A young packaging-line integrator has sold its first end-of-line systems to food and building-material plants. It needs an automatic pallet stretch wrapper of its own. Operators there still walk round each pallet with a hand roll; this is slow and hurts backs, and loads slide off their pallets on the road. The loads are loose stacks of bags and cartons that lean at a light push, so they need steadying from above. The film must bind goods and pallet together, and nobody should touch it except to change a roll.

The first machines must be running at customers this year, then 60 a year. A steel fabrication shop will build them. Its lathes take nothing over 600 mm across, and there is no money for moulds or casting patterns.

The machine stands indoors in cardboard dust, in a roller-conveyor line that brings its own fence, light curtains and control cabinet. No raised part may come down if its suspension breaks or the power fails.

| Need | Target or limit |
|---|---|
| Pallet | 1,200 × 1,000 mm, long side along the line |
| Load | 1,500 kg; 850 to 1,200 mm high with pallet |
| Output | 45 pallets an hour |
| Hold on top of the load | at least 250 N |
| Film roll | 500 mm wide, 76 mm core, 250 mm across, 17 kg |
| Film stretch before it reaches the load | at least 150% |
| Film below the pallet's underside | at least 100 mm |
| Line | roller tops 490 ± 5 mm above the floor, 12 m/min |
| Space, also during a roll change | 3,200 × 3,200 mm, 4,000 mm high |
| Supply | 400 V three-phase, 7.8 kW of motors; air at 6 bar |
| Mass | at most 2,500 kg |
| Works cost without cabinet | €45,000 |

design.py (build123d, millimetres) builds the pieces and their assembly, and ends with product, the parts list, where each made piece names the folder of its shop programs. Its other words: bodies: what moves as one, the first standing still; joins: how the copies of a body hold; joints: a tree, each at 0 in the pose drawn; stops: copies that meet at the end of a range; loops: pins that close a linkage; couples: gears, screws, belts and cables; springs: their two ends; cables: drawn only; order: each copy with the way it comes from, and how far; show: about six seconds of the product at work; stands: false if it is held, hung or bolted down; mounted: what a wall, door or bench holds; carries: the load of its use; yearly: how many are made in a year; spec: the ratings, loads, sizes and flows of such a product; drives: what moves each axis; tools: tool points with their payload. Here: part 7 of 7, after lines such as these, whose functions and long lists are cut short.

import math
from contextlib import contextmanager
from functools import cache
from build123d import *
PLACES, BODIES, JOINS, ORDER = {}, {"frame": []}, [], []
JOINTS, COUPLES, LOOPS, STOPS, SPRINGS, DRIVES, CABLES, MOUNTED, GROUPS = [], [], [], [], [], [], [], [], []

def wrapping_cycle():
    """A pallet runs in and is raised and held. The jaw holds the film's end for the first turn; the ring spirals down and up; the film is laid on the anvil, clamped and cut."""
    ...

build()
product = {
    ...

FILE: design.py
    # The cabinet stands by itself and is left out; its cables end at the inlet box. The fence and light curtains belong to the line.
    # 400 V, 3 phases and earth, 25 A from the cabinet, behind an isolator, a 25 A breaker and two contactors that the emergency stop opens:
    #   hoist motor 4.8 A and brake     inverter 2.2 kW, brake relay, 10 A breaker     orange 4G1.5 + 2, mesh tray and front beam
    #   ring motor 4.8 A and brake      inverter 2.2 kW, brake relay, 10 A breaker     orange 4G1.5 + 2, energy chain
    #   press motor 1.1 A and brake     reversing contactor, 1.6 A motor breaker       black hybrid cable, mesh tray and front beam
    #   conveyor motor 1.9 A            inverter 0.75 kW, 6 A breaker                  black 4G1.5, post and floor
    #   jack motor 3.5 A and brake      reversing contactor, 4 A motor breaker         black hybrid cable, post and floor
    #   film motor 1.9 A                inverter on the ring, 6 A breaker              black hybrid cable, terminal strip, conductor rails, collector, orange 4G1 + encoder pairs
    #   braking resistors               one on the hoist's and one on the ring's inverter, in the cabinet: 200 ohms, 500 W, with a thermal switch that opens the contactors
    #   earth                           a core in each of these cables, the fourth rail, and studs on portal, conveyor, lifting frame and ring
    # 24 V 10 A from the cabinet, fused for each branch. Always on:
    #   hoist and ring encoders, hoist limit switch     inverters' inputs and safety relay     green, 4 pairs each; these are signal cables, not earth wires
    #   press encoder, press and jack limit switches    PLC and contactor coils                pairs in the motors' hybrid cables
    #   aisle sensor, emergency stop  PLC and safety relay                   black 4 x 0.34; the button is in the inlet box
    #   ring home switch                                sensor board on the frame              black 3 x 0.34; the board's outputs go by the terminal strip and the hybrid cable to the PLC
    #   slack-belt switches, locking bolts' contacts    safety relay and sensor board          black 8 x 0.5, in a loop round the frame
    # Through two contacts of the safety relay, which the emergency stop opens:
    #   dump valve 0.3 A                                vents all cylinders and the air knife  black 4 x 0.5 from the inlet box
    #   valves, pulse unit of the cutting wire 0.5 A    outputs of the valve block             the same 8 x 1; two leads 0.75 down the cutter arm
    #   four locking bolts 4 A                          relay in the cabinet                   the loop round the frame; a slack belt, a stop or the open fence drops them into the racks
    # 24 V 2.5 A from the power supply on the ring: sensor board, dancer sensor and radio link. The radio's stop channel, the door interlock and the
    #   spindle's latch lie in series, on two channels, in the film inverter's safe torque off; its 24 V status output tells the board their state.
    # The radio link's antenna stands outside the box, on an RG174 lead with an SMA plug.
    # The film inverter sets its speed by the dancer, whose signal runs in the motor's cable, and takes a dancer at rest for a broken film.
    # The inlet takes 26 power poles of 32, and 62 signal poles of 108.
    # Air, 6 bar: dump valve, 8 mm hose through the energy chain to the valve block, two hoses to each cylinder and one to the air knife.
    "cables": CABLES,
    "order": ORDER,  # set screws, and screws without a lock nut on the ring, the arms and the drives, go in with thread locker
    "show": wrapping_cycle(),
    "carries": [{"on": [f"Lift bar-{k}" for k in range(1, 5)] + ["Centre bar-1"], "newtons": 15000}, {"on": [f"Roller tube-{k}" for k in range(6, 14)], "newtons": 15000}],
    "mounted": MOUNTED,  # levelled on shims and held by floor anchors, which come with the building
    "stands": False,
    "spec": {"grams": 2000000, "volts": 400, "watts": 7800},
}
